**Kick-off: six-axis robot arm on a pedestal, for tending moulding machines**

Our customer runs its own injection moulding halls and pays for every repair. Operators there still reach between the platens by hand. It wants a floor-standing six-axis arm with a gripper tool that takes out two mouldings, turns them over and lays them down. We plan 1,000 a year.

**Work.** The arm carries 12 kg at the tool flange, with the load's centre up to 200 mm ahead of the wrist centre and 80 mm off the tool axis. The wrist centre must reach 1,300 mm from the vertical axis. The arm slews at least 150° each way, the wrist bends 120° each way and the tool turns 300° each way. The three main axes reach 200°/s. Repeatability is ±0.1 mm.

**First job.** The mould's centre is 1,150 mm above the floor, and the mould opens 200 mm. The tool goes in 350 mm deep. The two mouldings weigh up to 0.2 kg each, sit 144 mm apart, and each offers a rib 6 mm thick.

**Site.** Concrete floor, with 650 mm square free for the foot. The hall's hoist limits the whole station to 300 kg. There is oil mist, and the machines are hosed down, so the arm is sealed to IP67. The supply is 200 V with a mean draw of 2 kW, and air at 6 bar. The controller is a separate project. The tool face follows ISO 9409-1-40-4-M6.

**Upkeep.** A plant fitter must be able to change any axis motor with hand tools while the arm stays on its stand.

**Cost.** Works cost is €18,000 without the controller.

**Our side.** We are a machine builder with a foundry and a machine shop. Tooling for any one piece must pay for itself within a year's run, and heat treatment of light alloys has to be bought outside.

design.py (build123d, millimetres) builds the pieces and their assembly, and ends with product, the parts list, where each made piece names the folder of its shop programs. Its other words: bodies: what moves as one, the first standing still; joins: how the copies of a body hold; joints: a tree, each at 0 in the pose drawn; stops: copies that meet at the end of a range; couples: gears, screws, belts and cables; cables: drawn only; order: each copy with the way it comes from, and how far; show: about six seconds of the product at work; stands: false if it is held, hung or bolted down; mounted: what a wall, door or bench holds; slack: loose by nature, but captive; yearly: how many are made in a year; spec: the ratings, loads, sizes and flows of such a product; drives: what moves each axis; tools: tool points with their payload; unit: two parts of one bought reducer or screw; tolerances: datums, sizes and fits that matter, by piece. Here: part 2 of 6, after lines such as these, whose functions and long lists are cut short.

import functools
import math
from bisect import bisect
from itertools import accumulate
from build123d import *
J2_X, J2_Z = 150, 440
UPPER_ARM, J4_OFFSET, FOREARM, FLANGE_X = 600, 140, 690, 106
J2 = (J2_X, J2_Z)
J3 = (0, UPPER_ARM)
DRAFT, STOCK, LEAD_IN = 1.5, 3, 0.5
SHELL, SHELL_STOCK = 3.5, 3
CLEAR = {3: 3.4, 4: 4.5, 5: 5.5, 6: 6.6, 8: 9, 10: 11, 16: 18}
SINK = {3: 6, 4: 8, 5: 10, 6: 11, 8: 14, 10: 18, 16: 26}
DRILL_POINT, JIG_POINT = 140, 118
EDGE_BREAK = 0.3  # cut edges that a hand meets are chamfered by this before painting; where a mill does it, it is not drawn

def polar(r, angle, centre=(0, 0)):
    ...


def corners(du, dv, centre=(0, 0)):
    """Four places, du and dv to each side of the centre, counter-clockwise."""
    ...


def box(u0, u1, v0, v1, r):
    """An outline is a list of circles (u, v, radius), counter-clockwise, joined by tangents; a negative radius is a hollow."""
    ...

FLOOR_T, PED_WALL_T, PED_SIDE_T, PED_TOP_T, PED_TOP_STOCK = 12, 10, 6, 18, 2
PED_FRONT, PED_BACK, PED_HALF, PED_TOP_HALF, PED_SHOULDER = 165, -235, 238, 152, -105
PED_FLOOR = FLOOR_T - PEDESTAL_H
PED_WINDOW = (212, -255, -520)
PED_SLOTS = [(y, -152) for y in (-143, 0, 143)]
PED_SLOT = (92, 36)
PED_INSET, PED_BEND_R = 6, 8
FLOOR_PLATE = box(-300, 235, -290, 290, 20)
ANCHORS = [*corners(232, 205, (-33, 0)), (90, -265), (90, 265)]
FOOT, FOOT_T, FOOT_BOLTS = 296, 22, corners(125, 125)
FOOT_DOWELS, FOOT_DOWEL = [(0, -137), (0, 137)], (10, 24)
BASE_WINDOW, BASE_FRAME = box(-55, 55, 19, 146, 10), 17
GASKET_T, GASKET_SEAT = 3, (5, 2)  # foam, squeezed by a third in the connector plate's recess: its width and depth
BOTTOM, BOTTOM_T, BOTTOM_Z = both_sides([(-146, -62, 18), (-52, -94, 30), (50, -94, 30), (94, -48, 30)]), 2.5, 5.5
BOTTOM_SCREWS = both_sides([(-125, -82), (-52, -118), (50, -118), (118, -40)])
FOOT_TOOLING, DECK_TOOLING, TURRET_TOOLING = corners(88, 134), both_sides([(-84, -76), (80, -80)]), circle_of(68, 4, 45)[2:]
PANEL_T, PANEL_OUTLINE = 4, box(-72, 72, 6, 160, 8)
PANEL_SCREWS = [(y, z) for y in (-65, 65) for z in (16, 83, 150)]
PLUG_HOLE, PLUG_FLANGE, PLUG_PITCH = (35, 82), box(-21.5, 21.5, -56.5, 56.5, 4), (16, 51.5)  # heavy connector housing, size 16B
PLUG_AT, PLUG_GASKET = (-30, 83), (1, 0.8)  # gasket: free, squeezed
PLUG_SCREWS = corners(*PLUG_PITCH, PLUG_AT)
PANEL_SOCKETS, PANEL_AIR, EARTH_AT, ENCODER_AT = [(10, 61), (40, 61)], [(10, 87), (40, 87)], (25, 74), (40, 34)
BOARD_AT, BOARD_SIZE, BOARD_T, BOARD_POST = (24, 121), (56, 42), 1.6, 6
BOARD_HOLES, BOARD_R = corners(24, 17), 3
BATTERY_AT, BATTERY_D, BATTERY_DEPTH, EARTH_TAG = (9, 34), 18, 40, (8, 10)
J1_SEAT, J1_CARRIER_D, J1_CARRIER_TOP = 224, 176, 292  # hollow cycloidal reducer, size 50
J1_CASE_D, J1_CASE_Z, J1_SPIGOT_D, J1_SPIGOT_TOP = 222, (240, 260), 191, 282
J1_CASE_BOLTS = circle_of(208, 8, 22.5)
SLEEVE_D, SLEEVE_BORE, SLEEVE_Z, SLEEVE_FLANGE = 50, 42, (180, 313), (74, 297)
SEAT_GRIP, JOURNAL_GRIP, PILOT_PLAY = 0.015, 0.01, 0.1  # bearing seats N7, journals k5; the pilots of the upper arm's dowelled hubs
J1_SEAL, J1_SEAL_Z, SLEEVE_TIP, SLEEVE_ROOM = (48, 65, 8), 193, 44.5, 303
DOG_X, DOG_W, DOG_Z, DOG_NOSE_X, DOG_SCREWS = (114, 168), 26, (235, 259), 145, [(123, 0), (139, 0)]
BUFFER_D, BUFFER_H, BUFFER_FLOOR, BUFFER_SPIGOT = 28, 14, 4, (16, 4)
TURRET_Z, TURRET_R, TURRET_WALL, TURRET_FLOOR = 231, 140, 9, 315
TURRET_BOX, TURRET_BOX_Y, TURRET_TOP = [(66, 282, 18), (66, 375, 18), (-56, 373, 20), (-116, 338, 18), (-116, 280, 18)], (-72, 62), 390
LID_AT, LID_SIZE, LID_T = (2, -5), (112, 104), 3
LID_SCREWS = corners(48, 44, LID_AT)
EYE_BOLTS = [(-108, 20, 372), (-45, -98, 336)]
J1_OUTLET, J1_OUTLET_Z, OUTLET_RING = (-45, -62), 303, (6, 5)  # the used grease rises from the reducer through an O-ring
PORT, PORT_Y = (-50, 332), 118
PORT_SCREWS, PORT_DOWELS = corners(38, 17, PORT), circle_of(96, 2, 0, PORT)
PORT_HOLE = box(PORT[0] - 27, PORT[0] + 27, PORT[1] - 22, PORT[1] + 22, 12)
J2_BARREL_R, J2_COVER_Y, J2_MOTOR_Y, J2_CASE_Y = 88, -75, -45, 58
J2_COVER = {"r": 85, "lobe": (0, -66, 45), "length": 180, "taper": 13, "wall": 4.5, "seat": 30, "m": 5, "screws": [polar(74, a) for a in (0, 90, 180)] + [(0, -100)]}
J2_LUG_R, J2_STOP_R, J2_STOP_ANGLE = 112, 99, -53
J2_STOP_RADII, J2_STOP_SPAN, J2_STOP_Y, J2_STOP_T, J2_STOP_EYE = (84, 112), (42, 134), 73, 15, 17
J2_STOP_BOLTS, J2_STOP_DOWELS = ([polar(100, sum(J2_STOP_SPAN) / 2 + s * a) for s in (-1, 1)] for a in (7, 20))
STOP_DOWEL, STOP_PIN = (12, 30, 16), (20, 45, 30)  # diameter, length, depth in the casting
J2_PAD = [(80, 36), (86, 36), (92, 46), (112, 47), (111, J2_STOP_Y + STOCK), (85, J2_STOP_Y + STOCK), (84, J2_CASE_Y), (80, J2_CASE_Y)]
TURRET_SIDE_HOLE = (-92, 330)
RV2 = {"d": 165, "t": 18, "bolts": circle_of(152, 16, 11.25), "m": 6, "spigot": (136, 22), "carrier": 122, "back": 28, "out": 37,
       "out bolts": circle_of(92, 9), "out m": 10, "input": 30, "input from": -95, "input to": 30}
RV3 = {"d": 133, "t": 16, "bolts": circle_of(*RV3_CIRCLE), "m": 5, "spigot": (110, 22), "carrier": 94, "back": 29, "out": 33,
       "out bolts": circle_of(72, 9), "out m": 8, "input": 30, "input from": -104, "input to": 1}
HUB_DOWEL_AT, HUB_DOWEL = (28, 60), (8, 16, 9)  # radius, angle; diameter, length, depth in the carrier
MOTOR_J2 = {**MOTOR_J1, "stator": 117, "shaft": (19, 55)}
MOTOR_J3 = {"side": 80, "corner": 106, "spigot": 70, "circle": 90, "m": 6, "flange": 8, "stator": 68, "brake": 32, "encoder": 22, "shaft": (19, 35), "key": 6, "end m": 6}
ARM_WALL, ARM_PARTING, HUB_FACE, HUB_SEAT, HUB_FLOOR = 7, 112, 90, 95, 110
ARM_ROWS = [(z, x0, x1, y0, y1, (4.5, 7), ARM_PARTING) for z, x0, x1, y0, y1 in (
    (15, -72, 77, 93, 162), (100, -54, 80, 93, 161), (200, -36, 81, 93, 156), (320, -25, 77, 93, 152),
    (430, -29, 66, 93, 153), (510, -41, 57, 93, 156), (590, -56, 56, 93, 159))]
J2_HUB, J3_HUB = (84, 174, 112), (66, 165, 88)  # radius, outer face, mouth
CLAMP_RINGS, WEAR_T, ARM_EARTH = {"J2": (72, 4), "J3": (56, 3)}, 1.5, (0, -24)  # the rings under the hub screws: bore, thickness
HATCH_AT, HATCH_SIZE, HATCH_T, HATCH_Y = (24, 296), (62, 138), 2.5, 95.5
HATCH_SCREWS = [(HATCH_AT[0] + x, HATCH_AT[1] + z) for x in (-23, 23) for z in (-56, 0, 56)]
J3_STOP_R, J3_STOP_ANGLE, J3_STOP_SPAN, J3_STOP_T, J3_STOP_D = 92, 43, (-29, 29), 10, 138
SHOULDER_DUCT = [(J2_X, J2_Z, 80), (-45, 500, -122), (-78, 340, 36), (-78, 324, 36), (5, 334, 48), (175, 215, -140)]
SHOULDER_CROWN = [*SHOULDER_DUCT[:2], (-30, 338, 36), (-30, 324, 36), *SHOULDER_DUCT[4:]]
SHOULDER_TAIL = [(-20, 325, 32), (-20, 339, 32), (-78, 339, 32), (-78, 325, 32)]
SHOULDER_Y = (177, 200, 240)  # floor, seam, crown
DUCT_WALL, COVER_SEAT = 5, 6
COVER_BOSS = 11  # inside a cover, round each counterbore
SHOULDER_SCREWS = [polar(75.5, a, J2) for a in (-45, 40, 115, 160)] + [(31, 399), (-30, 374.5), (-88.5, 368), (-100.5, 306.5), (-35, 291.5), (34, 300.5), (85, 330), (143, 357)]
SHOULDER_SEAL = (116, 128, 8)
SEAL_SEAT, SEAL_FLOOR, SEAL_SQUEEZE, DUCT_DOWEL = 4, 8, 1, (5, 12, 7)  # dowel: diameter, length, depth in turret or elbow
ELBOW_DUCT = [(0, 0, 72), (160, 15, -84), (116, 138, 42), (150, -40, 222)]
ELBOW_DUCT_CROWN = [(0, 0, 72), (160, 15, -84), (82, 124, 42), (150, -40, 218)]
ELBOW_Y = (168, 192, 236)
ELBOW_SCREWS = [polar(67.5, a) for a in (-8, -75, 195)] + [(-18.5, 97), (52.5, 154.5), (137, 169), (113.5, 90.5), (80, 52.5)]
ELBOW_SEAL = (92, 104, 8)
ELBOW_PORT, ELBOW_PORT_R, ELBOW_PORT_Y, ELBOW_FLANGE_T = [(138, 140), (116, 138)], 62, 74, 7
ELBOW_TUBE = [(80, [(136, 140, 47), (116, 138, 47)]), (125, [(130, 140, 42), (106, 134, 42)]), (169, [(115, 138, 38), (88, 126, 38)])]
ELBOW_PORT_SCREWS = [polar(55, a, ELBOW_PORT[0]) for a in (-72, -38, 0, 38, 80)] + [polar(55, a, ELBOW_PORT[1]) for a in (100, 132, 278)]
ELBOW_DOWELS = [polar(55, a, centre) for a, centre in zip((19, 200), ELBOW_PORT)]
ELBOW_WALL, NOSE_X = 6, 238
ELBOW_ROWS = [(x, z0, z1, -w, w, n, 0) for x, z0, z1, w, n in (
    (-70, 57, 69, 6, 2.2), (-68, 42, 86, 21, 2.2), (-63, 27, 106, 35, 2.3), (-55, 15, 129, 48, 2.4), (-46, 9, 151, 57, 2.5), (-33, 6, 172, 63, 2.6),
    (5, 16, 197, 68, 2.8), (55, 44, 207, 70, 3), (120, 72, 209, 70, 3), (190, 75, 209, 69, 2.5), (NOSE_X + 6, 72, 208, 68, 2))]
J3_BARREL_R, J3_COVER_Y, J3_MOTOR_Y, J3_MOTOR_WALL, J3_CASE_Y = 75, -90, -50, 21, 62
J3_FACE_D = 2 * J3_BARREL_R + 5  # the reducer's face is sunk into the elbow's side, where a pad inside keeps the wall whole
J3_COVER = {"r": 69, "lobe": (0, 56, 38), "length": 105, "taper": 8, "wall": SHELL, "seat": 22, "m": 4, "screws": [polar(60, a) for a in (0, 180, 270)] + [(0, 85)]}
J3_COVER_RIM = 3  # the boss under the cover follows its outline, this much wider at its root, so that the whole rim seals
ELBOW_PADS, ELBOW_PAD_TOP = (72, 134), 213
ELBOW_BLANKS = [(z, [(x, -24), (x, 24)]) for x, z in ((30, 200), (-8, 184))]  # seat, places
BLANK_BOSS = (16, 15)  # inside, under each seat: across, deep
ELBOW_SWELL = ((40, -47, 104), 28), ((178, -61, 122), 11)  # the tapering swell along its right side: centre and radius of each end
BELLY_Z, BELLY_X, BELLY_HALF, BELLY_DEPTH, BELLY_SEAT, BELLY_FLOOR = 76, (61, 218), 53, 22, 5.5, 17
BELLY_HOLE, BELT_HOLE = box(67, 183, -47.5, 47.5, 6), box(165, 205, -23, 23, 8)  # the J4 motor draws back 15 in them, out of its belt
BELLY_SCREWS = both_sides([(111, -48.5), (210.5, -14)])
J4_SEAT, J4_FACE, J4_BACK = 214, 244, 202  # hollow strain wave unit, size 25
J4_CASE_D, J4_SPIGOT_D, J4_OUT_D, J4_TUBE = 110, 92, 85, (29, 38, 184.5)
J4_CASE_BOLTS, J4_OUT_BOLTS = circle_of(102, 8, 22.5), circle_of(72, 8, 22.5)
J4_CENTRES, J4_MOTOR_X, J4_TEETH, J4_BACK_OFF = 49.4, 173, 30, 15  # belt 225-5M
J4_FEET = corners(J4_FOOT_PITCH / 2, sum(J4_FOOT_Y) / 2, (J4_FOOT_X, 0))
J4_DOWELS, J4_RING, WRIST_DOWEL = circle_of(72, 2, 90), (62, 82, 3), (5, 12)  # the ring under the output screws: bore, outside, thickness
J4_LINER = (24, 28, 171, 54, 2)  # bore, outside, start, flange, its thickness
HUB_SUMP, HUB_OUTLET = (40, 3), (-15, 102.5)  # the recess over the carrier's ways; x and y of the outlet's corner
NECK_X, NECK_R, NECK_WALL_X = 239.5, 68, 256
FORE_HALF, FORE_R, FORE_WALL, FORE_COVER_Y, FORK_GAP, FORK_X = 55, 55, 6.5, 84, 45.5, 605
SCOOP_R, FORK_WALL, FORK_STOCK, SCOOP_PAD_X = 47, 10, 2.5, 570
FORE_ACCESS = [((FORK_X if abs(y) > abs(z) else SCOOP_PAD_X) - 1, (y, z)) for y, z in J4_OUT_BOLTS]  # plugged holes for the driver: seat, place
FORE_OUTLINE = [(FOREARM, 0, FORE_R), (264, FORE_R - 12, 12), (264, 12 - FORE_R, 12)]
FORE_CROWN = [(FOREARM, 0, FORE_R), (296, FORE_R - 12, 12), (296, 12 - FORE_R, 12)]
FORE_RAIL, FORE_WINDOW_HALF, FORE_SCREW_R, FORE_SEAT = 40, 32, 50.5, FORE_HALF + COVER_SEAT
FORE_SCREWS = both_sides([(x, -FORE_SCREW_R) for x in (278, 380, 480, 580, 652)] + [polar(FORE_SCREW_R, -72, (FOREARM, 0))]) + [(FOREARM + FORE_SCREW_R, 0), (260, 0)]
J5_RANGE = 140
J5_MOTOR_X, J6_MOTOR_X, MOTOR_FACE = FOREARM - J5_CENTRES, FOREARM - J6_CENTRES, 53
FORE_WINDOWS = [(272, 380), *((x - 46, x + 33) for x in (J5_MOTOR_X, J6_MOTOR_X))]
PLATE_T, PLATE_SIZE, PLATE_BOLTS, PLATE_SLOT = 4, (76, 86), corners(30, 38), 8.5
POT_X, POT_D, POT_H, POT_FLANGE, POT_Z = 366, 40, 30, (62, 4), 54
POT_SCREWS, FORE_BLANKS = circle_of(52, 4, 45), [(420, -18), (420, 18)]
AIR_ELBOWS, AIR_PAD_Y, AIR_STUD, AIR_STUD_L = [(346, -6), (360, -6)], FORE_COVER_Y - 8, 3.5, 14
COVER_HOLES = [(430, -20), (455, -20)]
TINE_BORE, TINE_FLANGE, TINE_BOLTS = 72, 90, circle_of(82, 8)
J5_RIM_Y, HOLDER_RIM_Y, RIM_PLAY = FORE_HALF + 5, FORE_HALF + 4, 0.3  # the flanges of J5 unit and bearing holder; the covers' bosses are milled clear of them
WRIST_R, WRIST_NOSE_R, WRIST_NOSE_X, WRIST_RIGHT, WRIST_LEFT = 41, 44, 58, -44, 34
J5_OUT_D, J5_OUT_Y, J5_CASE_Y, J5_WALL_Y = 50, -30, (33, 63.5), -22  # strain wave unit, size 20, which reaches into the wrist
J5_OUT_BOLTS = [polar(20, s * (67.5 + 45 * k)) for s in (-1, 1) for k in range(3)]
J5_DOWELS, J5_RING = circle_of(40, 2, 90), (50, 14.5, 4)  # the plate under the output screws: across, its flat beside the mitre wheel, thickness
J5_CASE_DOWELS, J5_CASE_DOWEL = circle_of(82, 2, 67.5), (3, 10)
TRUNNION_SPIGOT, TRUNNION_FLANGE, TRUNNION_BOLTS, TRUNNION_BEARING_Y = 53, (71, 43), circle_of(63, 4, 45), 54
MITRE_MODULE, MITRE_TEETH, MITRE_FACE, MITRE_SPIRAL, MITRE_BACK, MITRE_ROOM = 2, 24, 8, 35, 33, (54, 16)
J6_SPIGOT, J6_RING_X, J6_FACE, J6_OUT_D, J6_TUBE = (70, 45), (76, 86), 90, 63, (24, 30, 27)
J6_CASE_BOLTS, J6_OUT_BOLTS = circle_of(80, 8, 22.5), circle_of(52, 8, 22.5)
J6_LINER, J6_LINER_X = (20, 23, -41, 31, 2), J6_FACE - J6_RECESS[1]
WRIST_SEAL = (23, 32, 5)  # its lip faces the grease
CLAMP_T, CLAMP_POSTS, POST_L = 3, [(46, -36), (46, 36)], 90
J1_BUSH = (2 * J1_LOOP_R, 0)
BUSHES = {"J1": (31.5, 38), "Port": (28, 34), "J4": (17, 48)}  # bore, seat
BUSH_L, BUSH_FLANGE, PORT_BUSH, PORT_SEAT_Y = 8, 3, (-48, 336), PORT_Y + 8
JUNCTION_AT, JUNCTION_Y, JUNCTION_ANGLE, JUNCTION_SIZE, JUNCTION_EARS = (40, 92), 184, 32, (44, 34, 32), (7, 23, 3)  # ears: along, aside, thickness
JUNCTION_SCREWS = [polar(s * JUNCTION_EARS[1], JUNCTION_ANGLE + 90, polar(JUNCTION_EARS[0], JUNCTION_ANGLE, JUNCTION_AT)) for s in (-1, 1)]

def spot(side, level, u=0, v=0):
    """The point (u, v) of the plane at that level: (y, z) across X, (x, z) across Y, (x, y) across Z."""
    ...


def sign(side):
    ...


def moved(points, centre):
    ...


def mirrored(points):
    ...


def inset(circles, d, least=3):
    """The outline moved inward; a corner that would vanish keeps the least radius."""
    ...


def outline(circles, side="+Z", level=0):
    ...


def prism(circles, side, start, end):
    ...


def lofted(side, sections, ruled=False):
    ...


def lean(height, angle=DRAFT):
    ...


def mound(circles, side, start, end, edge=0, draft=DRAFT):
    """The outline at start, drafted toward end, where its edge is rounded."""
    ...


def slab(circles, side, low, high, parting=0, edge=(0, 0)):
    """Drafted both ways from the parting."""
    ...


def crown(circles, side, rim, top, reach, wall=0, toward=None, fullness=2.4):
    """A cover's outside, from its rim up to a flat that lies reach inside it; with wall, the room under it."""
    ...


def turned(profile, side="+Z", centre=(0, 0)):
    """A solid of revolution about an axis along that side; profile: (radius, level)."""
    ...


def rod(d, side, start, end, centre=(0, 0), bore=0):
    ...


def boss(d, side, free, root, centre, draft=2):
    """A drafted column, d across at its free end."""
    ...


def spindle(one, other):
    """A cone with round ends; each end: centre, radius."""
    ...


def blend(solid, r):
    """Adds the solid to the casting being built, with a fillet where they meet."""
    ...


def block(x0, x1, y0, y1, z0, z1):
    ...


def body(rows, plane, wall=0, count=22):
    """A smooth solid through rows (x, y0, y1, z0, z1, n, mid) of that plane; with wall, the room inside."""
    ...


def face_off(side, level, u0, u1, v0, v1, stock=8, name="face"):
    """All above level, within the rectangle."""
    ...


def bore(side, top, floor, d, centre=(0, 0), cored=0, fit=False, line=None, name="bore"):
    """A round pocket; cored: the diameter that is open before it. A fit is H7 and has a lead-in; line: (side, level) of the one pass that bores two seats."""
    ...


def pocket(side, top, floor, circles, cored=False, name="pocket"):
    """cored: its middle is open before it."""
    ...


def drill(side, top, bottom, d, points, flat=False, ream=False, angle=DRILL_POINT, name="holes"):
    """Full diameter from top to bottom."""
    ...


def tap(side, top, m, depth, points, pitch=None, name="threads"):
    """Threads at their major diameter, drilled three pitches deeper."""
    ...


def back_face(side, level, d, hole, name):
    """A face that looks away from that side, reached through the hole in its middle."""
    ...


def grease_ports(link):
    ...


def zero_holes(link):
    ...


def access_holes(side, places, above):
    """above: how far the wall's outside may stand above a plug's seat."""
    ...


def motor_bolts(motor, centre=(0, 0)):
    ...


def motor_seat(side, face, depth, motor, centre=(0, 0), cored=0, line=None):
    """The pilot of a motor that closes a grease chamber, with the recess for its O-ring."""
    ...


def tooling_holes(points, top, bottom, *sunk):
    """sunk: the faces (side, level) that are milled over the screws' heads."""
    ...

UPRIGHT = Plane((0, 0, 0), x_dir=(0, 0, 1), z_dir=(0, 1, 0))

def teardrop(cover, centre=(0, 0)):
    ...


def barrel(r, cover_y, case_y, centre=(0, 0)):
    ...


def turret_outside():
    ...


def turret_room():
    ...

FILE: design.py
def make_turret():
    with BuildPart() as turret:
        add(turret_outside())
        add(turret_room(), mode=Mode.SUBTRACT)
        face_off("-Z", TURRET_Z, -150, 150, -150, 150, name="rim")
        bore("-Z", TURRET_Z, J1_CASE_Z[1], J1_CASE_D + 4, cored=216, name="J1 flange seat")
        bore("-Z", J1_CASE_Z[1], J1_SPIGOT_TOP + 2, J1_SPIGOT_D, cored=182, fit=True, name="J1 pilot")
        bore("-Z", J1_SPIGOT_TOP + 2, J1_CARRIER_TOP + 3, J1_CARRIER_D + 4, cored=74, name="room for the carrier")
        bore("-Z", J1_CARRIER_TOP + 3, SLEEVE_ROOM, SLEEVE_FLANGE[0] + 6, cored=48, name="room for the sleeve's flange")
        bore("-Z", SLEEVE_ROOM, TURRET_FLOOR + 2, SLEEVE_D + 4, cored=48, name="room for the sleeve")
        tap("-Z", J1_CASE_Z[1], 10, 18, J1_CASE_BOLTS, name="J1 case screws")
        tooling_holes(TURRET_TOOLING, TURRET_FLOOR, SLEEVE_ROOM)
        pocket("-Z", TURRET_Z, DOG_Z[1], slot(sum(DOG_X) / 2, 0, DOG_X[1] - DOG_X[0] + 2 * DOG_W, DOG_W + 0.2), name="dog slot")
        tap("-Z", DOG_Z[1], 8, 17, DOG_SCREWS, name="dog screws")
        drill("-Z", J1_CARRIER_TOP + 3, J1_OUTLET_Z, 5, [J1_OUTLET], name="J1 outlet")
        face_off("+Y", J2_STOP_Y, J2_X - 70, J2_X + 70, J2_Z + 50, J2_Z + 120, name="stop seat")
        tap("+Y", J2_STOP_Y, 8, 29, moved(mirrored(J2_STOP_BOLTS), J2), name="stop screws")
        drill("+Y", J2_STOP_Y, J2_PAD[2][1] - 2, STOP_DOWEL[0], moved(mirrored(J2_STOP_DOWELS), J2), ream=True, name="stop dowels")
        bore("+Y", J2_STOP_Y, J2_CASE_Y, 2 * J2_BARREL_R, J2, cored=128, name="J2 face")
        bore("+Y", J2_CASE_Y, J2_CASE_Y - RV2["spigot"][1] - 2, RV2["spigot"][0], J2, cored=128, fit=True, name="J2 pilot")
        tap("+Y", J2_CASE_Y, RV2["m"], 14, moved(RV2["bolts"], J2), name="J2 case screws")
        pocket("+Y", PORT_Y + 8, PORT_Y, inset(SHOULDER_TAIL, -4), name="duct face")
        tap("+Y", PORT_Y, 6, 14, PORT_SCREWS, name="duct screws")
        drill("+Y", PORT_Y, PORT_Y - DUCT_DOWEL[2] - 1, DUCT_DOWEL[0], PORT_DOWELS, ream=True, name="duct dowels")
        face_off("-Y", J2_COVER_Y, J2_X - 100, J2_X + 100, J2_Z - 115, J2_Z + 100, name="cover face")
        bore("-Y", J2_COVER_Y, J2_MOTOR_Y, 140, J2, cored=82, name="motor face")
        motor_seat("-Y", J2_MOTOR_Y, 25, MOTOR_J2, J2, cored=82, line=("+Y", J2_MOTOR_Y))
        tap("-Y", J2_MOTOR_Y, 8, 17, motor_bolts(MOTOR_J2, J2), name="motor screws")
        tap("-Y", J2_COVER_Y, J2_COVER["m"], 12, moved(J2_COVER["screws"], J2), name="cover screws")
        pocket("+Z", TURRET_TOP + 22, TURRET_TOP, moved(box(-58, 58, -74, 74, 11), LID_AT), name="lid seat")
        tap("+Z", TURRET_TOP, 4, 9, LID_SCREWS, name="lid screws")
        for x, y, z in EYE_BOLTS:
            drill("+Z", z + STOCK + 1, z, 28, [(x, y)], flat=True, name="spot face")
            tap("+Z", z, 10, 19.5, [(x, y)], name="eye bolt")
        tap("-Y", TURRET_BOX_Y[0], 6, 10, [TURRET_SIDE_HOLE], name="accessory thread")
        grease_ports("turret")
        zero_holes("turret")
    return turret.part


J2_LUG, J2_BUFFER, J3_BUFFER = polar(J2_LUG_R, J2_STOP_ANGLE), polar(J2_STOP_R, J2_STOP_ANGLE), (0, UPPER_ARM - J3_STOP_R)


def hub(size, centre):
    r, face, _ = size
    low, high = HUB_FACE - STOCK, face + STOCK
    return turned([(0, low), (r - lean(ARM_PARTING - low), low), (r, ARM_PARTING), (r - 2, high - 9), (r - 6, high), (0, high)], "+Y", centre)


@functools.cache
def upper_arm_outside():
    with BuildPart() as casting:
        add(body(ARM_ROWS, UPRIGHT))
        blend(hub(J2_HUB, (0, 0)), 8)
        blend(hub(J3_HUB, J3), 8)
        blend(slab([(*J2_LUG, 22), (*polar(45, J2_STOP_ANGLE), 33)], "+Y", HUB_FACE - STOCK, 150, ARM_PARTING, edge=(0, 6)), 5)
        add(boss(36, "+Y", HUB_FACE - STOCK, 102, J3_BUFFER))
    return casting.part


@functools.cache
def upper_arm_room():
    with BuildPart() as core:
        add(body(ARM_ROWS, UPRIGHT, ARM_WALL))
        add([rod(2 * size[0] - 16, "+Y", 80, HUB_FLOOR + STOCK, centre) for size, centre in ((J2_HUB, (0, 0)), (J3_HUB, J3))], mode=Mode.SUBTRACT)
        add([boss(26, "+Y", HUB_FLOOR + 7, 90, J3_BUFFER), prism(moved(box(-30, 30, -68, 68, 14), HATCH_AT), "+Y", 90, 107)], mode=Mode.SUBTRACT)
        for (r, face, mouth), centre in ((J2_HUB, (0, 0)), (J3_HUB, J3)):
            add(turned([(0, HUB_FLOOR + 2), (r - 17, HUB_FLOOR + 2), (r - 11, HUB_FLOOR + 8), (r - 12, face - 16), (mouth / 2 - 2, face - 7), (mouth / 2 - 2, face + STOCK + 1), (0, face + STOCK + 1)], "+Y", centre))
        add(prism(moved(box(-16, 16, -50, 50, 12), HATCH_AT), "+Y", 88, 120))
    return core.part


def wear_ring_d(seal):
    return seal[1] + 8


def make_upper_arm():
    with BuildPart() as arm:
        add(upper_arm_outside())
        add(upper_arm_room(), mode=Mode.SUBTRACT)
        for (r, face, mouth), centre, reducer, seal, name in ((J2_HUB, (0, 0), RV2, SHOULDER_SEAL, "J2"), (J3_HUB, J3, RV3, ELBOW_SEAL, "J3")):
            face_off("-Y", HUB_FACE, centre[0] - 100, centre[0] + 100, centre[1] - 120, centre[1] + 95, name=name + " inner face")
            bore("-Y", HUB_FACE, HUB_SEAT, reducer["carrier"] + PILOT_PLAY, centre, fit=True, name=name + " pilot")
            face_off("+Y", face, centre[0] - 90, centre[0] + 90, centre[1] - 90, centre[1] + 90, name=name + " seal face")
            bore("+Y", face, HUB_FLOOR, mouth, centre, name=name + " mouth and screw seats")
            bore("+Y", face, face - WEAR_T, wear_ring_d(seal) + 0.4, centre, cored=mouth, name=name + " wear ring seat")
            drill("-Y", HUB_SEAT, HUB_FLOOR + 1, CLEAR[reducer["out m"]], moved(reducer["out bolts"], centre), name=name + " carrier screws")
            drill("-Y", HUB_SEAT, HUB_SEAT + HUB_DOWEL[1] - HUB_DOWEL[2] + 2, HUB_DOWEL[0], [polar(*HUB_DOWEL_AT, centre)], ream=True, name=name + " dowel hole")
            bore("-Y", HUB_SEAT, HUB_SEAT + HUB_SUMP[1], HUB_SUMP[0], centre, name=name + " grease recess")
            drill("-Y", HUB_SEAT + HUB_SUMP[1], HUB_OUTLET[1] + 2.5, 6, moved([(HUB_OUTLET[0], 0)], centre), name=name + " grease outlet")
        drill("-Y", HUB_FACE, HUB_FACE + STOP_PIN[2] + 1, STOP_PIN[0], [J2_BUFFER], ream=True, angle=JIG_POINT, name="stop pin hole")
        drill("-Y", HUB_FACE, HUB_FACE + BUFFER_SPIGOT[1] + 0.3, BUFFER_SPIGOT[0], [J3_BUFFER], flat=True, name="buffer seat")
        tap("-Y", HUB_FACE + BUFFER_SPIGOT[1] + 0.3, 8, 14, [J3_BUFFER], name="buffer screw")
        tap("+Y", HUB_FLOOR, 4, 8, [ARM_EARTH], name="earth screw")
        grease_ports("upper arm")
        zero_holes("upper arm")
        pocket("-Y", HUB_FACE, HATCH_Y, inset(hatch_outline(HATCH_AT), -0.5), name="hatch recess")
        tap("-Y", HATCH_Y, 4, 7, HATCH_SCREWS, name="hatch screws")
    return arm.part


def hatch_outline(centre=(0, 0)):
    return moved(box(-HATCH_SIZE[0] / 2, HATCH_SIZE[0] / 2, -HATCH_SIZE[1] / 2, HATCH_SIZE[1] / 2, 16), centre)


ELBOW_PLANE = Plane((0, 0, 0), x_dir=(1, 0, 0), z_dir=(0, -1, 0))
J4 = (0, J4_OFFSET)


def port_outline(r):
    return [(*p, r) for p in ELBOW_PORT]


@functools.cache
def elbow_outside():
    with BuildPart() as casting:
        add(body(ELBOW_ROWS, ELBOW_PLANE, count=32))
        add(slab(box(-100, NOSE_X + STOCK + 2, -20, 230, 5), "+Y", -90, 90), mode=Mode.INTERSECT)
        blend(mound(port_outline(ELBOW_PORT_R + 3), "+Y", 0, ELBOW_PORT_Y + STOCK), 4)
        for x in ELBOW_PADS:
            blend(slab(box(x - 8, x + 8, 185, ELBOW_PAD_TOP + STOCK, 5), "+Y", -42, 42, edge=(3, 3)), 3)
        add(slab(box(*BELLY_X, BELLY_Z - STOCK, 125, 4), "+Y", -BELLY_HALF - 1, BELLY_HALF + 1, edge=(2, 2)))
        blend(barrel(J3_BARREL_R, J3_COVER_Y, J3_CASE_Y).fuse(mound(inset(teardrop(J3_COVER), -J3_COVER_RIM), "+Y", 0, J3_COVER_Y - STOCK)), 4)
        add(spindle(*ELBOW_SWELL))
    return casting.part


@functools.cache
def elbow_room():
    with BuildPart() as core:
        add(body(ELBOW_ROWS[2:], ELBOW_PLANE, ELBOW_WALL))
        add([block(extent(BELT_HOLE, 0)[1], 260, -90, 90, 0, 230), block(BELLY_X[0] - 19, 220, -90, 90, 0, BELLY_Z + BELLY_FLOOR)], mode=Mode.SUBTRACT)
        add([rod(2 * 55, "+Y", J3_MOTOR_Y - STOCK, 90), rod(2 * 69, "+Y", 32, 90), prism([(-8, 60, 22), (8, 60, 22)], "+Y", -90, J3_MOTOR_Y + 2)], mode=Mode.SUBTRACT)
        add([prism(port_outline(ELBOW_PORT_R), "+Y", 56, 90), *(block(x - 7, x + 7, -40, 40, 197, 220) for x in ELBOW_PADS), *(boss(BLANK_BOSS[0], "+Z", z - BLANK_BOSS[1], z + 10, p) for z, places in ELBOW_BLANKS for p in places)], mode=Mode.SUBTRACT)
        add(rod(J3_FACE_D + 2 * ELBOW_WALL, "+Y", J3_CASE_Y - ELBOW_WALL, 90), mode=Mode.SUBTRACT)
        add(prism(port_outline(43), "+Y", 0, ELBOW_PORT_Y + STOCK + 1))
        ears = [prism(slot(x, y * 1.2, abs(y) * 0.4 + 13, 13, upright=True), "+Z", 40, BELLY_Z + BELLY_FLOOR) for x, y in BELLY_SCREWS if x < J4_MOTOR_X]
        add([prism(BELLY_HOLE, "+Z", 46, 130).cut(*ears), prism(BELT_HOLE, "+Z", 52, 130)])
        add(turned([(0, 190), (43, 190), (43, J4_SEAT + STOCK), (53, J4_SEAT + STOCK), (53, NOSE_X + STOCK + 3), (0, NOSE_X + STOCK + 3)], "+X", J4))
        add(turned([(0, J3_COVER_Y - STOCK - 1), (53, J3_COVER_Y - STOCK - 1), (53, J3_MOTOR_Y - STOCK), (32, J3_MOTOR_Y - STOCK), (32, J3_MOTOR_Y + 18),
                    (47, J3_MOTOR_Y + 20), (49, 28), (52, 32), (52, J3_CASE_Y + STOCK + 1), (0, J3_CASE_Y + STOCK + 1)], "+Y"))
        add(prism([(-8, 60, 16), (8, 60, 16)], "+Y", J3_COVER_Y - STOCK - 1, J3_MOTOR_Y - STOCK - 2))
        add(prism([(-8, 66, 8.5), (8, 66, 8.5)], "+Y", J3_MOTOR_Y - 10, -30))
    return core.part

def make_elbow():
    with BuildPart() as elbow:
        add(elbow_outside())
        add(elbow_room(), mode=Mode.SUBTRACT)
        bore("+Y", J3_CASE_Y + 9, J3_CASE_Y, J3_FACE_D, cored=100, name="J3 face")
        bore("+Y", J3_CASE_Y, J3_CASE_Y - RV3["spigot"][1] - 2, RV3["spigot"][0], cored=102, fit=True, name="J3 pilot")
        tap("+Y", J3_CASE_Y, RV3["m"], 16, RV3["bolts"], name="J3 case screws")
        face_off("+Y", ELBOW_PORT_Y, 40, 215, 65, 215, name="duct face")
        tap("+Y", ELBOW_PORT_Y, 5, 11, ELBOW_PORT_SCREWS, name="duct screws")
        drill("+Y", ELBOW_PORT_Y, ELBOW_PORT_Y - DUCT_DOWEL[2] - 1, DUCT_DOWEL[0], ELBOW_DOWELS, ream=True, name="duct dowels")
        face_off("-Y", J3_COVER_Y, -85, 85, -85, 105, name="cover face")
        bore("-Y", J3_COVER_Y, J3_MOTOR_Y, 110, cored=64, name="motor face")
        motor_seat("-Y", J3_MOTOR_Y, J3_MOTOR_WALL, MOTOR_J3, cored=64, line=("+Y", J3_MOTOR_Y - 1))
        tap("-Y", J3_MOTOR_Y, 6, 14, motor_bolts(MOTOR_J3), name="motor screws")
        tap("-Y", J3_COVER_Y, J3_COVER["m"], 10, J3_COVER["screws"], name="cover screws")
        face_off("+X", NOSE_X, -75, 75, J4_OFFSET - 75, J4_OFFSET + 75, name="nose")
        bore("+X", NOSE_X, J4_SEAT, J4_CASE_D + 2, J4, cored=86, name="J4 flange seat")
        bore("+X", J4_SEAT, J4_BACK - 2, J4_SPIGOT_D, J4, cored=86, fit=True, name="J4 pilot")
        tap("+X", J4_SEAT, 4, 11, moved(J4_CASE_BOLTS, J4), name="J4 case screws")
        for side in ("+Y", "-Y"):
            pocket(side, sign(side) * (ELBOW_PORT_Y + STOCK + 1), -sign(side), box(BELLY_X[0] - 11, BELLY_X[1] + 9, BELLY_Z - BELLY_DEPTH - 2, BELLY_Z, 10.5), name="belly face")
        tap("-Z", BELLY_Z, 4, 9.5, BELLY_SCREWS, name="belly cover screws")
        tap("-Z", BELLY_Z, 4, 10.5, J4_FEET, name="J4 plate screws")
        face_off("+Z", ELBOW_PAD_TOP, 55, 150, -50, 50, name="accessory pads")
        tap("+Z", ELBOW_PAD_TOP, 5, 10, [(x, y) for x in ELBOW_PADS for y in (-32, 32)] + [(ELBOW_PADS[1], 0)], name="accessory threads")
        for seat, places in ELBOW_BLANKS:
            drill("+Z", seat + 8, seat, 11, places, flat=True, name="spot faces")
            tap("+Z", seat, 5, 8, places, name="blanked threads")
        grease_ports("elbow")
        zero_holes("elbow")
    return elbow.part


def scoop(r):
    """The room that flange and tool need at both ends of J5's range."""
    return [Solid.make_cylinder(r, 220, Plane((FOREARM, 0, 0), z_dir=(math.cos(math.radians(J5_RANGE)), 0, s * math.sin(math.radians(J5_RANGE))))) for s in (-1, 1)]


def scoop_pads(r):
    """Round the two pairs of access holes that open into the scoops."""
    y, z = J4_OUT_BOLTS[1]
    return [[(-y, s * z, r), (y, s * z, r)] for s in (-1, 1)]


@functools.cache
def forearm_outside():
    side = FORE_HALF + STOCK
    with BuildPart() as casting:
        with BuildSketch():
            with BuildLine():
                Polyline((335, 50), (335, 0), (NECK_X - 6, 0), (NECK_X - 6, NECK_R), (254, NECK_R))
                Spline((254, NECK_R), (335, 50), tangents=((1, 0), (1, -0.25)))
            make_face()
        revolve(axis=Axis.X)
        add(slab(box(NECK_X - STOCK - 1.5, 350, -80, 80, 5), "+Y", -80, 80), mode=Mode.INTERSECT)
        add(slab(inset(FORE_OUTLINE, -lean(FORE_HALF)), "+Y", -side, side))
        add(mound(box(FOREARM + 5, FOREARM + 52, -FORE_R - 2.5, -20, 12), "+Y", 0, side - 1))
    return casting.part


@functools.cache
def fork_gap():
    with BuildPart() as core:
        add(prism(box(FORK_X + FORK_STOCK, 800, FORK_STOCK - FORK_GAP, FORK_GAP - FORK_STOCK, 8), "+Z", -75, 75))
        add([s & block(500, FOREARM - 50, -60, 60, -75, 75) for s in scoop(SCOOP_R)])
        add([prism(pad, "+X", SCOOP_PAD_X, FORK_X) for pad in scoop_pads(8)])
        add([boss(TINE_BORE - 8, "+Y", s * (FORE_HALF + STOCK + 15), s * (FORK_GAP - FORK_STOCK), (FOREARM, 0)) for s in (-1, 1)])
    return core.part


@functools.cache
def forearm_room():
    inner, side = FORE_R + 1 - FORE_WALL, FORE_HALF + STOCK + 1
    with BuildPart() as core:
        add(prism(box(-FORE_RAIL, FORE_RAIL, -inner, inner, 12), "+X", NECK_WALL_X + 14, FORK_X - FORK_WALL))
        add([*scoop(SCOOP_R + FORE_WALL), *(prism(pad, "+X", SCOOP_PAD_X - FORK_WALL, FORK_X) for pad in scoop_pads(14)), boss(POT_FLANGE[0], "+Z", 41, 60, (POT_X, 0))], mode=Mode.SUBTRACT)
        add(turned([(0, NECK_WALL_X + STOCK), (42, NECK_WALL_X + STOCK), (44, NECK_WALL_X + 16), (38, NECK_WALL_X + 40), (0, NECK_WALL_X + 40)], "+X"))
        for x0, x1 in FORE_WINDOWS:
            add(prism(box(x0, x1, -FORE_WINDOW_HALF, FORE_WINDOW_HALF, 6), "+Y", -side, side))
    return core.part


def make_forearm():
    with BuildPart() as arm:
        add(forearm_outside())
        add([forearm_room(), fork_gap()], mode=Mode.SUBTRACT)
        for side, motor_x in (("-Y", J5_MOTOR_X), ("+Y", J6_MOTOR_X)):
            s = sign(side)
            face_off(side, s * FORE_HALF, 250, 755, -68, 68, stock=15, name="cover face")
            bore(side, s * FORE_HALF, s * (FORK_GAP - 1), TINE_BORE, (FOREARM, 0), cored=TINE_BORE - 8, fit=True, line=("+Y", -FORE_HALF - 1), name="J5 seat")
            tap(side, s * FORE_HALF, 3, 11, moved(TINE_BOLTS, (FOREARM, 0)), name="J5 flange screws")
            tap(side, s * FORE_HALF, 4, 12, [p for p in FORE_SCREWS if p[0] < FORK_X], name="cover screws")
            tap(side, s * FORE_HALF, 4, 14, [p for p in FORE_SCREWS if p[0] > FORK_X], name="cover screws through the tine")
            pocket(side, s * FORE_HALF, s * MOTOR_FACE, box(motor_x - 42, motor_x + 42, -44, 44, 5.5), name="motor plate seat")
            tap(side, s * MOTOR_FACE, 4, 11, moved(PLATE_BOLTS, (motor_x, 0)), name="motor plate screws")
        drill("-Y", -FORE_HALF, J5_CASE_DOWEL[1] / 2 + 1 - FORE_HALF, J5_CASE_DOWEL[0], moved(J5_CASE_DOWELS, (FOREARM, 0)), ream=True, name="J5 case dowels")
        bore("+Z", FORE_R + 3, POT_Z, POT_FLANGE[0] + 2, (POT_X, 0), name="pot seat")
        drill("+Z", POT_Z, 38, 20, [(POT_X, 0)], name="cable hole")
        tap("+Z", POT_Z, 4, 8, moved(POT_SCREWS, (POT_X, 0)), name="pot screws")
        drill("+Z", FORE_R + 3, FORE_R, 9, FORE_BLANKS, flat=True, name="spot faces")
        tap("+Z", FORE_R, 4, 7.5, FORE_BLANKS, name="blanked threads")
        for side in ("+Z", "-Z"):
            pocket(side, sign(side) * (FORE_R + 4), -sign(side), box(FORK_X, FOREARM + FORE_R + 22, -FORK_GAP, FORK_GAP, 10.5), cored=True, name="inside of the fork")
        face_off("-X", NECK_X, -75, 75, -75, 75, name="neck face")
        bore("-X", NECK_X, J4_FACE, J4_OUT_D, fit=True, name="J4 pilot")
        bore("-X", J4_FACE, J4_FACE + J4_LINER[4], J4_LINER[3] + 0.2, name="liner recess")
        bore("-X", J4_FACE + J4_LINER[4], NECK_WALL_X + STOCK + 1, BUSHES["J4"][1], name="cable bore")
        back_face("-X", NECK_WALL_X, 83, BUSHES["J4"][1], name="seat of the J4 output screws")
        drill("-X", J4_FACE, NECK_WALL_X + 1, CLEAR[5], J4_OUT_BOLTS, name="J4 output screws")
        drill("-X", J4_FACE, J4_FACE + WRIST_DOWEL[1] / 2 + 1.5, WRIST_DOWEL[0], J4_DOWELS, ream=True, name="J4 dowels")
        access_holes("+X", FORE_ACCESS, 3)
        zero_holes("forearm")
    return arm.part


@functools.cache
def wrist_outside():
    low, high, nose = WRIST_RIGHT - STOCK, WRIST_LEFT + STOCK, WRIST_NOSE_X + STOCK
    with BuildPart() as casting:
        add(rod(2 * WRIST_R, "+Y", low - 1, high + 1) & slab(box(-60, 60, low, high, 5), "+Z", -50, 50))
        add(turned([(0, -10), (33, -10), (WRIST_NOSE_R - 0.5, 44), (WRIST_NOSE_R - 0.5, nose + 1), (0, nose + 1)], "+X") & slab(box(-60, nose, -60, 60, 5), "+Z", -50, 50))
    return casting.part


@functools.cache
def wrist_room():
    with BuildPart() as core:
        add(turned([(0, -28), (18, -28), (24, -14), (24, 38), (31, 44), (31, WRIST_NOSE_X + STOCK + 1), (0, WRIST_NOSE_X + STOCK + 1)], "+X"))
        add(block(-40, MITRE_ROOM[1] + STOCK, -40, J5_WALL_Y + STOCK, -40, 40), mode=Mode.SUBTRACT)
        add(rod(TRUNNION_SPIGOT - 8, "+Y", J5_WALL_Y + STOCK, WRIST_LEFT + STOCK + 1))
    return core.part


def make_wrist_housing():
    with BuildPart() as housing:
        add(wrist_outside())
        add(wrist_room(), mode=Mode.SUBTRACT)
        face_off("+X", WRIST_NOSE_X, -50, 50, -50, 50, name="nose")
        bore("+X", WRIST_NOSE_X, J6_SPIGOT[1] - 1, J6_SPIGOT[0], cored=48, fit=True, name="J6 pilot")
        bore("+X", J6_SPIGOT[1] - 1, MITRE_ROOM[1], MITRE_ROOM[0], cored=30, name="room for the mitre wheel")
        tap("+X", WRIST_NOSE_X, 3, 8, J6_CASE_BOLTS, name="J6 case screws")
        face_off("-Y", WRIST_RIGHT, -50, 50, -50, 50, name="right face")
        bore("-Y", WRIST_RIGHT, 1 - J5_CASE_Y[0], TINE_BORE + 3, name="room for the J5 reducer")
        bore("-Y", 1 - J5_CASE_Y[0], J5_OUT_Y, J5_OUT_D, fit=True, name="J5 pilot")
        drill("-Y", J5_OUT_Y, J5_WALL_Y + 3, CLEAR[5], J5_OUT_BOLTS, name="J5 output screws")
        drill("-Y", J5_OUT_Y, J5_WALL_Y + 1, WRIST_DOWEL[0], J5_DOWELS, ream=True, name="J5 dowels")
        bore("+Y", WRIST_NOSE_R + 1, WRIST_LEFT, 2 * WRIST_R + 1, cored=44, name="left face")
        bore("+Y", WRIST_LEFT, WRIST_LEFT - 18, TRUNNION_SPIGOT, cored=44, fit=True, name="trunnion pilot")
        bore("+Y", WRIST_LEFT - 18, J5_WALL_Y, TRUNNION_SPIGOT - 2, name="seat of the J5 output screws")
        tap("+Y", WRIST_LEFT, 3, 8, TRUNNION_BOLTS, name="trunnion screws")
        bore("-X", -WRIST_R - 1, -WRIST_R + 8, WRIST_SEAL[1], fit=True, name="seal seat")
        drill("-X", -WRIST_R + 8, -24, J6_LINER[1] + 1, [(0, 0)], name="liner hole")
        grease_ports("wrist")
        zero_holes("wrist")
    return housing.part


# ================================================================ covers and ducts
# Their joint faces, and those of lid, hatch, pot, bottom cover and reducers, take a liquid gasket, which is not drawn
def motor_cover_shape(cover, wall=0):
    """Along +Y from its rim: a teardrop that tapers to a rounded end, with a step half way."""
    shape, length, taper = teardrop(cover), cover["length"] - wall, cover["taper"]
    step = cover["length"] * 0.55 - wall / 2
    solid = lofted("+Y", [(-SHELL_STOCK, inset(shape, wall)), (step, inset(shape, wall + taper * 0.4)), (step + 8, inset(shape, wall + taper * 0.7)), (length, inset(shape, wall + taper))], ruled=True)
    return solid.fillet(18 - wall, solid.faces().sort_by(Axis.Y)[-1].edges())


def flutes(cover, grow=0):
    """The scoops in which the cover's screws sit."""
    out = []
    for u, v in cover["screws"]:
        r, reach = SINK[cover["m"]] / 2 + 1 + grow, 1 + 16 / math.hypot(u, v)
        out.append(lofted("+Y", [(level, [(u, v, r + more), (u * reach, v * reach, r + more + 2)]) for level, more in ((-4 if grow else cover["seat"], 0), (cover["length"] + 1, lean(cover["length"])))], ruled=True))
    return out


@functools.cache
def motor_cover(joint):
    """Outside and room of a motor cover."""
    cover = {2: J2_COVER, 3: J3_COVER}[joint]
    return motor_cover_shape(cover).cut(*flutes(cover)), motor_cover_shape(cover, cover["wall"]).cut(*flutes(cover, SHELL))


def make_motor_cover(joint):
    cover = {2: J2_COVER, 3: J3_COVER}[joint]
    with BuildPart() as shell:
        add(motor_cover(joint)[0])
        add(motor_cover(joint)[1], mode=Mode.SUBTRACT)
        face_off("-Y", 0, -cover["r"] - 12, cover["r"] + 12, -125, 110, name="joint face")
        drill("-Y", 0, cover["seat"] + 1, CLEAR[cover["m"]], cover["screws"], name="screw holes")
    return shell.part


def make_j2_motor_cover():
    return make_motor_cover(2)


def make_j3_motor_cover():
    return make_motor_cover(3)


def opposite(side):
    return "+-"[sign(side) > 0] + side[1]


def cover_holes(side, rim, top, seat, points):
    """Drilled from the joint face and counterbored from the crown, which looks to that side."""
    drill(opposite(side), rim, rim + sign(side) * (seat + 1), CLEAR[4], points, name="screw holes")
    drill(side, top, rim + sign(side) * seat, SINK[4], points, flat=True, name="counterbores")


@functools.cache
def belly_cover():
    shape, toward = (box(BELLY_X[0] + rear, BELLY_X[1] - front, -BELLY_HALF, BELLY_HALF, 14) for rear, front in ((0, 0), (14, 16)))
    outside, room = (crown(shape, "+Z", BELLY_Z, BELLY_Z - BELLY_DEPTH, 12, wall, toward) for wall in (0, SHELL))
    return outside, room.cut(*(boss(COVER_BOSS, "+Z", BELLY_Z + SHELL_STOCK + 1, BELLY_Z - BELLY_DEPTH, p) for p in BELLY_SCREWS))


def make_j4_motor_cover():
    with BuildPart() as shell:
        add(belly_cover()[0])
        add(belly_cover()[1], mode=Mode.SUBTRACT)
        face_off("+Z", BELLY_Z, BELLY_X[0] - 10, BELLY_X[1] + 10, -68, 68, name="joint face")
        cover_holes("-Z", BELLY_Z, BELLY_Z - BELLY_DEPTH, BELLY_SEAT, BELLY_SCREWS)
    return shell.part


def extent(circles, margin=12):
    full = [c for c in circles if 0 < c[2] < 100]
    return [f(c[k] + s * (c[2] + margin) for c in full) for k in (0, 1) for f, s in ((min, -1), (max, 1))]


@functools.cache
def shoulder_duct():
    floor, seam, _ = SHOULDER_Y
    rim = seam + SHELL_STOCK
    tray = Solid.extrude_taper(Face(outline(SHOULDER_DUCT, "+Y", rim)), (0, floor - rim, 0), 3)
    outside = tray.fillet(3, tray.faces().sort_by(Axis.Y)[0].edges()).fuse(mound(SHOULDER_TAIL, "+Y", floor + 2, PORT_Y - SHELL_STOCK))
    room = mound(inset(SHOULDER_DUCT, DUCT_WALL), "+Y", rim, floor + DUCT_WALL, draft=3).fuse(mound(inset(SHOULDER_TAIL, DUCT_WALL), "+Y", floor + DUCT_WALL + 2, PORT_SEAT_Y),
                                                                                      mound(PORT_HOLE, "+Y", PORT_Y + 9, PORT_Y - SHELL_STOCK, draft=3))
    return outside, room.cut(boss(2 * SHOULDER_DUCT[0][2], "+Y", floor + SEAL_FLOOR, floor, J2), *(boss(11, "+Y", rim + 1, floor, p) for p in SHOULDER_SCREWS))


def seal_seat(floor, seal, mouth, centre=(0, 0)):
    """The cable hole in a duct's floor, and round it the seat whose shoulder backs the seal."""
    bore("+Y", floor + SEAL_FLOOR, floor - 1, mouth, centre, name="cable hole")
    bore("-Y", floor, floor + SEAL_SEAT, seal[1], centre, cored=mouth, fit=True, name="seal seat")


def make_shoulder_duct():
    """Leads the harness from the turret to the outer end of the J2 axis."""
    floor, seam, _ = SHOULDER_Y
    with BuildPart() as duct:
        add(shoulder_duct()[0])
        add(shoulder_duct()[1], mode=Mode.SUBTRACT)
        face_off("+Y", seam, *extent(SHOULDER_DUCT), name="cover face")
        tap("+Y", seam, 4, 10, SHOULDER_SCREWS, name="cover screws")
        seal_seat(floor, SHOULDER_SEAL, J2_HUB[2], J2)
        face_off("-Y", PORT_Y, *extent(SHOULDER_TAIL), name="turret face")
        drill("-Y", PORT_Y, PORT_Y + 9, CLEAR[6], PORT_SCREWS, name="screw holes")
        drill("-Y", PORT_Y, PORT_Y + 9, DUCT_DOWEL[0], PORT_DOWELS, ream=True, name="dowel holes")
    return duct.part


def crowned_cover(circles, rim, top, reach, screws, **shape):
    way = math.copysign(1, top - rim)
    room = crown(circles, "+Y", rim, top, reach, SHELL, **shape)
    return crown(circles, "+Y", rim, top, reach, **shape), room.cut(*(boss(COVER_BOSS, "+Y", rim - way * (SHELL_STOCK + 1), top, p) for p in screws))


@functools.cache
def shoulder_cover():
    return crowned_cover(SHOULDER_DUCT, SHOULDER_Y[1], SHOULDER_Y[2], 26, SHOULDER_SCREWS, toward=SHOULDER_CROWN, fullness=2)


def make_shoulder_cover():
    _, seam, top = SHOULDER_Y
    with BuildPart() as shell:
        add(shoulder_cover()[0])
        add(shoulder_cover()[1], mode=Mode.SUBTRACT)
        face_off("-Y", seam, *extent(SHOULDER_DUCT), name="joint face")
        cover_holes("+Y", seam, top, COVER_SEAT, SHOULDER_SCREWS)
    return shell.part


@functools.cache
def elbow_duct():
    floor, seam, _ = ELBOW_Y
    rim = seam + SHELL_STOCK
    with BuildPart() as casting:
        add(lofted("+Y", ELBOW_TUBE))
        blend(mound(ELBOW_DUCT, "+Y", rim, floor, edge=2), 5)
        add(mound(port_outline(ELBOW_PORT_R), "+Y", ELBOW_PORT_Y + ELBOW_FLANGE_T, ELBOW_PORT_Y - SHELL_STOCK))
    ends = [ELBOW_PORT_Y - SHELL_STOCK - 1, ELBOW_TUBE[1][0], floor + DUCT_WALL + 1]
    room = mound(inset(ELBOW_DUCT, DUCT_WALL), "+Y", rim + 1, floor + DUCT_WALL).fuse(lofted("+Y", [(y, inset(circles, DUCT_WALL + 1)) for y, (_, circles) in zip(ends, ELBOW_TUBE)]))
    return casting.part, room.cut(boss(2 * ELBOW_DUCT[0][2], "+Y", floor + SEAL_FLOOR, floor, (0, 0)), *(boss(12, "+Y", JUNCTION_Y + 2, floor, p) for p in JUNCTION_SCREWS),
                                  *(boss(11, "+Y", rim + 2, floor, p) for p in ELBOW_SCREWS))


def make_elbow_duct():
    """Leads the harness from the outer end of the J3 axis, across the upper arm's plane, into the elbow."""
    floor, seam, _ = ELBOW_Y
    with BuildPart() as duct:
        add(elbow_duct()[0])
        add(elbow_duct()[1], mode=Mode.SUBTRACT)
        face_off("+Y", seam, *extent(ELBOW_DUCT), name="cover face")
        tap("+Y", seam, 4, 10, ELBOW_SCREWS, name="cover screws")
        seal_seat(floor, ELBOW_SEAL, J3_HUB[2])
        drill("+Y", JUNCTION_Y + 3, JUNCTION_Y, 14, JUNCTION_SCREWS, flat=True, name="spot faces")
        tap("+Y", JUNCTION_Y, 4, 8.5, JUNCTION_SCREWS, name="connector screws")
        face_off("-Y", ELBOW_PORT_Y, *extent(port_outline(ELBOW_PORT_R)), name="elbow face")
        drill("-Y", ELBOW_PORT_Y, ELBOW_PORT_Y + ELBOW_FLANGE_T + 1, CLEAR[5], ELBOW_PORT_SCREWS, name="screw holes")
        drill("-Y", ELBOW_PORT_Y, ELBOW_PORT_Y + ELBOW_FLANGE_T + 1, DUCT_DOWEL[0], ELBOW_DOWELS, ream=True, name="dowel holes")
    return duct.part


@functools.cache
def elbow_duct_cover():
    return crowned_cover(ELBOW_DUCT, ELBOW_Y[1], ELBOW_Y[2], 28, ELBOW_SCREWS, toward=ELBOW_DUCT_CROWN, fullness=2.6)


def make_elbow_duct_cover():
    _, seam, top = ELBOW_Y
    with BuildPart() as shell:
        add(elbow_duct_cover()[0])
        add(elbow_duct_cover()[1], mode=Mode.SUBTRACT)
        face_off("-Y", seam, *extent(ELBOW_DUCT), name="joint face")
        cover_holes("+Y", seam, top, COVER_SEAT, ELBOW_SCREWS)
    return shell.part


@functools.cache
def forearm_cover(s):
    outside, room = crowned_cover(FORE_OUTLINE, s * FORE_HALF, s * FORE_COVER_Y, 24, FORE_SCREWS, toward=FORE_CROWN, fullness=2.6)
    pads = [prism(box(337, 369, -15, 3, 8), "+Y", AIR_PAD_Y, FORE_COVER_Y)] if s > 0 else []
    return outside, room.cut(*pads) if pads else room


def make_forearm_cover(side):
    s = sign(side)
    with BuildPart() as shell:
        add(forearm_cover(s)[0])
        add(forearm_cover(s)[1], mode=Mode.SUBTRACT)
        face_off(opposite(side), s * FORE_HALF, *extent(FORE_OUTLINE), name="joint face")
        bore(opposite(side), s * FORE_HALF, s * ((HOLDER_RIM_Y if s > 0 else J5_RIM_Y) + RIM_PLAY), TINE_FLANGE + 2 * RIM_PLAY, (FOREARM, 0), cored=TINE_FLANGE - 2, name="room for the flange")
        cover_holes(side, s * FORE_HALF, s * FORE_COVER_Y, COVER_SEAT, FORE_SCREWS)
        tap(side, s * FORE_COVER_Y, 3, 5, COVER_HOLES, name="blanked threads")
        if s > 0:
            tap(side, FORE_COVER_Y, 5, 10, AIR_ELBOWS, name="air ports")
    return shell.part


def make_left_forearm_cover():
    return make_forearm_cover("+Y")


def make_right_forearm_cover():
    return make_forearm_cover("-Y")


# ================================================================ plate and sheet
def polygon(points, side="+Z", level=0):
    return Face(Wire.make_polygon([spot(side, level, *p) for p in points]))


def flat_face(circles, holes=(), windows=()):
    """A blank in the XY plane; holes: (diameter, points)."""
    rounds = [Wire.make_circle(d / 2, Plane((*p, 0))) for d, points in holes for p in points]
    return Face(circles if isinstance(circles, Wire) else outline(circles), rounds + [w if isinstance(w, Wire) else outline(w) for w in windows])


def slot(u, v, length, width, upright=False):
    du, dv = (0, (length - width) / 2) if upright else ((length - width) / 2, 0)
    return [(u - du, v - dv, width / 2), (u + du, v + dv, width / 2)]


def plate(face, thickness):
    with BuildPart() as piece:
        extrude(face, thickness, dir=(0, 0, 1))
    return piece.part


def make_floor_plate():
    return plate(flat_face(FLOOR_PLATE, [(CLEAR[16], ANCHORS)]), FLOOR_T)


def make_pedestal_wall():
    half, top, bottom = PED_WINDOW
    edge = polygon([(PED_HALF, PED_FLOOR), (PED_HALF, PED_SHOULDER), (PED_TOP_HALF, -PED_TOP_STOCK), (-PED_TOP_HALF, -PED_TOP_STOCK), (-PED_HALF, PED_SHOULDER), (-PED_HALF, PED_FLOOR)]).outer_wire()
    return plate(flat_face(edge, windows=[box(-half, half, bottom, top, 5), *(slot(*p, *PED_SLOT) for p in PED_SLOTS)]), PED_WALL_T)


PED_INNER = (PED_BACK + PED_WALL_T, PED_FRONT - PED_WALL_T)
PED_DEPTH, PED_MIDDLE = PED_INNER[1] - PED_INNER[0], sum(PED_INNER) / 2
PED_SLOPE = math.degrees(math.atan2(PED_HALF - PED_TOP_HALF, -PED_SHOULDER))
SIDE_UPRIGHT, SIDE_SLOPE = 567, 115
SIDE_REACH = polar(SIDE_SLOPE, PED_SLOPE, polar(PED_BEND_R, PED_SLOPE - 90, (0, PED_BEND_R)))[1]
PED_SHELF_W = 2 * (PED_HALF - PED_INSET - PED_SIDE_T)
PED_TOP_W = PED_SHELF_W - 2 * SIDE_REACH
SIDE_WINDOW, SIDE_DIAMONDS, DIAMOND = box(-140, 140, 300, 480, 20), (-95, 95), (30, 24)


def pedestal_top_blank():
    # The bottom cover and the J1 motor come out through its opening
    return plate(flat_face(polygon(corners(PED_DEPTH / 2, PED_TOP_W / 2, (PED_MIDDLE, 0))).outer_wire(), windows=[inset(BOTTOM, -2)]), PED_TOP_T + PED_TOP_STOCK)


def make_pedestal_top():
    """Faced, reamed and tapped after welding; the pilot holes of its threads hold it on the mill."""
    with BuildPart() as top:
        add(pedestal_top_blank())
        tooling_holes(FOOT_BOLTS, PED_TOP_T, 0, ("+Z", PED_TOP_T))
        face_off("+Z", PED_TOP_T, PED_BACK, PED_FRONT, -PED_HALF, PED_HALF, name="robot seat")
        drill("+Z", PED_TOP_T, PED_TOP_T - FOOT_DOWEL[1] / 2 - 1, FOOT_DOWEL[0], FOOT_DOWELS, ream=True, name="dowel holes")
        tap("+Z", PED_TOP_T, 16, PED_TOP_T + 1, FOOT_BOLTS, name="robot bolts")
    return top.part


def make_pedestal_shelf():
    return plate(polygon(corners(PED_DEPTH / 2, PED_SHELF_W / 2)), PED_SIDE_T)


def diamond(u, v):
    return polygon([(u + DIAMOND[0], v), (u, v + DIAMOND[1]), (u - DIAMOND[0], v), (u, v - DIAMOND[1])])


def make_pedestal_side():
    """Lies with its outside on z = 0 and its foot on y = 0; the shoulder bends up."""
    r, t, centre = PED_BEND_R, PED_SIDE_T, (SIDE_UPRIGHT, PED_BEND_R + PED_SIDE_T)
    inner, outer = ([polar(radius, a - 90, centre) for a in (0, PED_SLOPE / 2, PED_SLOPE)] for radius in (r, r + t))
    ends = [polar(SIDE_SLOPE, PED_SLOPE, p[2]) for p in (outer, inner)]
    shoulder = Plane((0, *outer[2]), x_dir=(1, 0, 0), z_dir=(0, *polar(1, PED_SLOPE + 90)))
    with BuildPart() as side:
        with BuildSketch(Plane.YZ):
            with BuildLine():
                Polyline(inner[0], (0, t), (0, 0), outer[0])
                ThreePointArc(*outer)
                Polyline(outer[2], *ends, inner[2])
                ThreePointArc(*inner)
            make_face()
        extrude(amount=PED_DEPTH / 2, both=True)
        extrude(flat_face(SIDE_WINDOW), t, both=True, mode=Mode.SUBTRACT)
        extrude([shoulder * diamond(u, SIDE_SLOPE / 2) for u in SIDE_DIAMONDS], t + 1, both=True, mode=Mode.SUBTRACT)
        chamfer([edge for face in side.faces() for opening in face.inner_wires() for edge in opening.edges()], EDGE_BREAK)  # by hand, after bending
    return side.part

def make_connector_plate():
    """Lies as seen from inside the base."""
    plug = moved(box(-PLUG_HOLE[0] / 2, PLUG_HOLE[0] / 2, -PLUG_HOLE[1] / 2, PLUG_HOLE[1] / 2, 4), PLUG_AT)
    with BuildPart() as panel:
        extrude(flat_face(PANEL_OUTLINE, [(CLEAR[5], PANEL_SCREWS)], [plug]), PANEL_T + GASKET_SEAT[1], dir=(0, 0, 1))
        pocket("+Z", PANEL_T + GASKET_SEAT[1], PANEL_T, inset(BASE_WINDOW, -GASKET_SEAT[0]), name="gasket recess")
        tap("+Z", PANEL_T, 4, PANEL_T + 1, PLUG_SCREWS + [EARTH_AT], name="connector and earth screws")
        tap("+Z", PANEL_T, 20, PANEL_T + 1, [ENCODER_AT, BATTERY_AT], pitch=1.5, name="encoder socket and battery holder")
        tap("+Z", PANEL_T, 3, PANEL_T + 1, moved(BOARD_HOLES, BOARD_AT), name="board posts")
        tap("+Z", PANEL_T, 16, PANEL_T + 1, PANEL_SOCKETS, pitch=1.5, name="sockets")
        tap("+Z", PANEL_T, 12, PANEL_T + 1, PANEL_AIR, pitch=1.5, name="air unions")
    return panel.part


GASKET = inset(BASE_WINDOW, 0.3 - GASKET_SEAT[0])


def make_panel_gasket():
    return plate(flat_face(GASKET, windows=[BASE_WINDOW]), GASKET_T)


def make_base_harness_plate():
    edge = [(*CLAMP_POSTS[0], 7), (*J1_BUSH, BUSHES["J1"][1] / 2 + 7), (*CLAMP_POSTS[1], 7)]
    return plate(flat_face(edge, [(CLEAR[5], CLAMP_POSTS), (BUSHES["J1"][1], [J1_BUSH])]), CLAMP_T)


def make_port_harness_plate():
    ears = [(*p, 7) for p in PORT_SCREWS]
    return plate(flat_face([*ears[:2], (*PORT_BUSH, BUSHES["Port"][1] / 2 + 6), *ears[2:]], [(CLEAR[6], PORT_SCREWS), (BUSHES["Port"][1], [PORT_BUSH])]), CLAMP_T)


def make_battery_board():
    return plate(flat_face(box(-BOARD_SIZE[0] / 2, BOARD_SIZE[0] / 2, -BOARD_SIZE[1] / 2, BOARD_SIZE[1] / 2, BOARD_R), [(3.2, BOARD_HOLES)]), BOARD_T)


def make_bottom_cover():
    return plate(flat_face(BOTTOM, [(CLEAR[4], BOTTOM_SCREWS)]), BOTTOM_T)
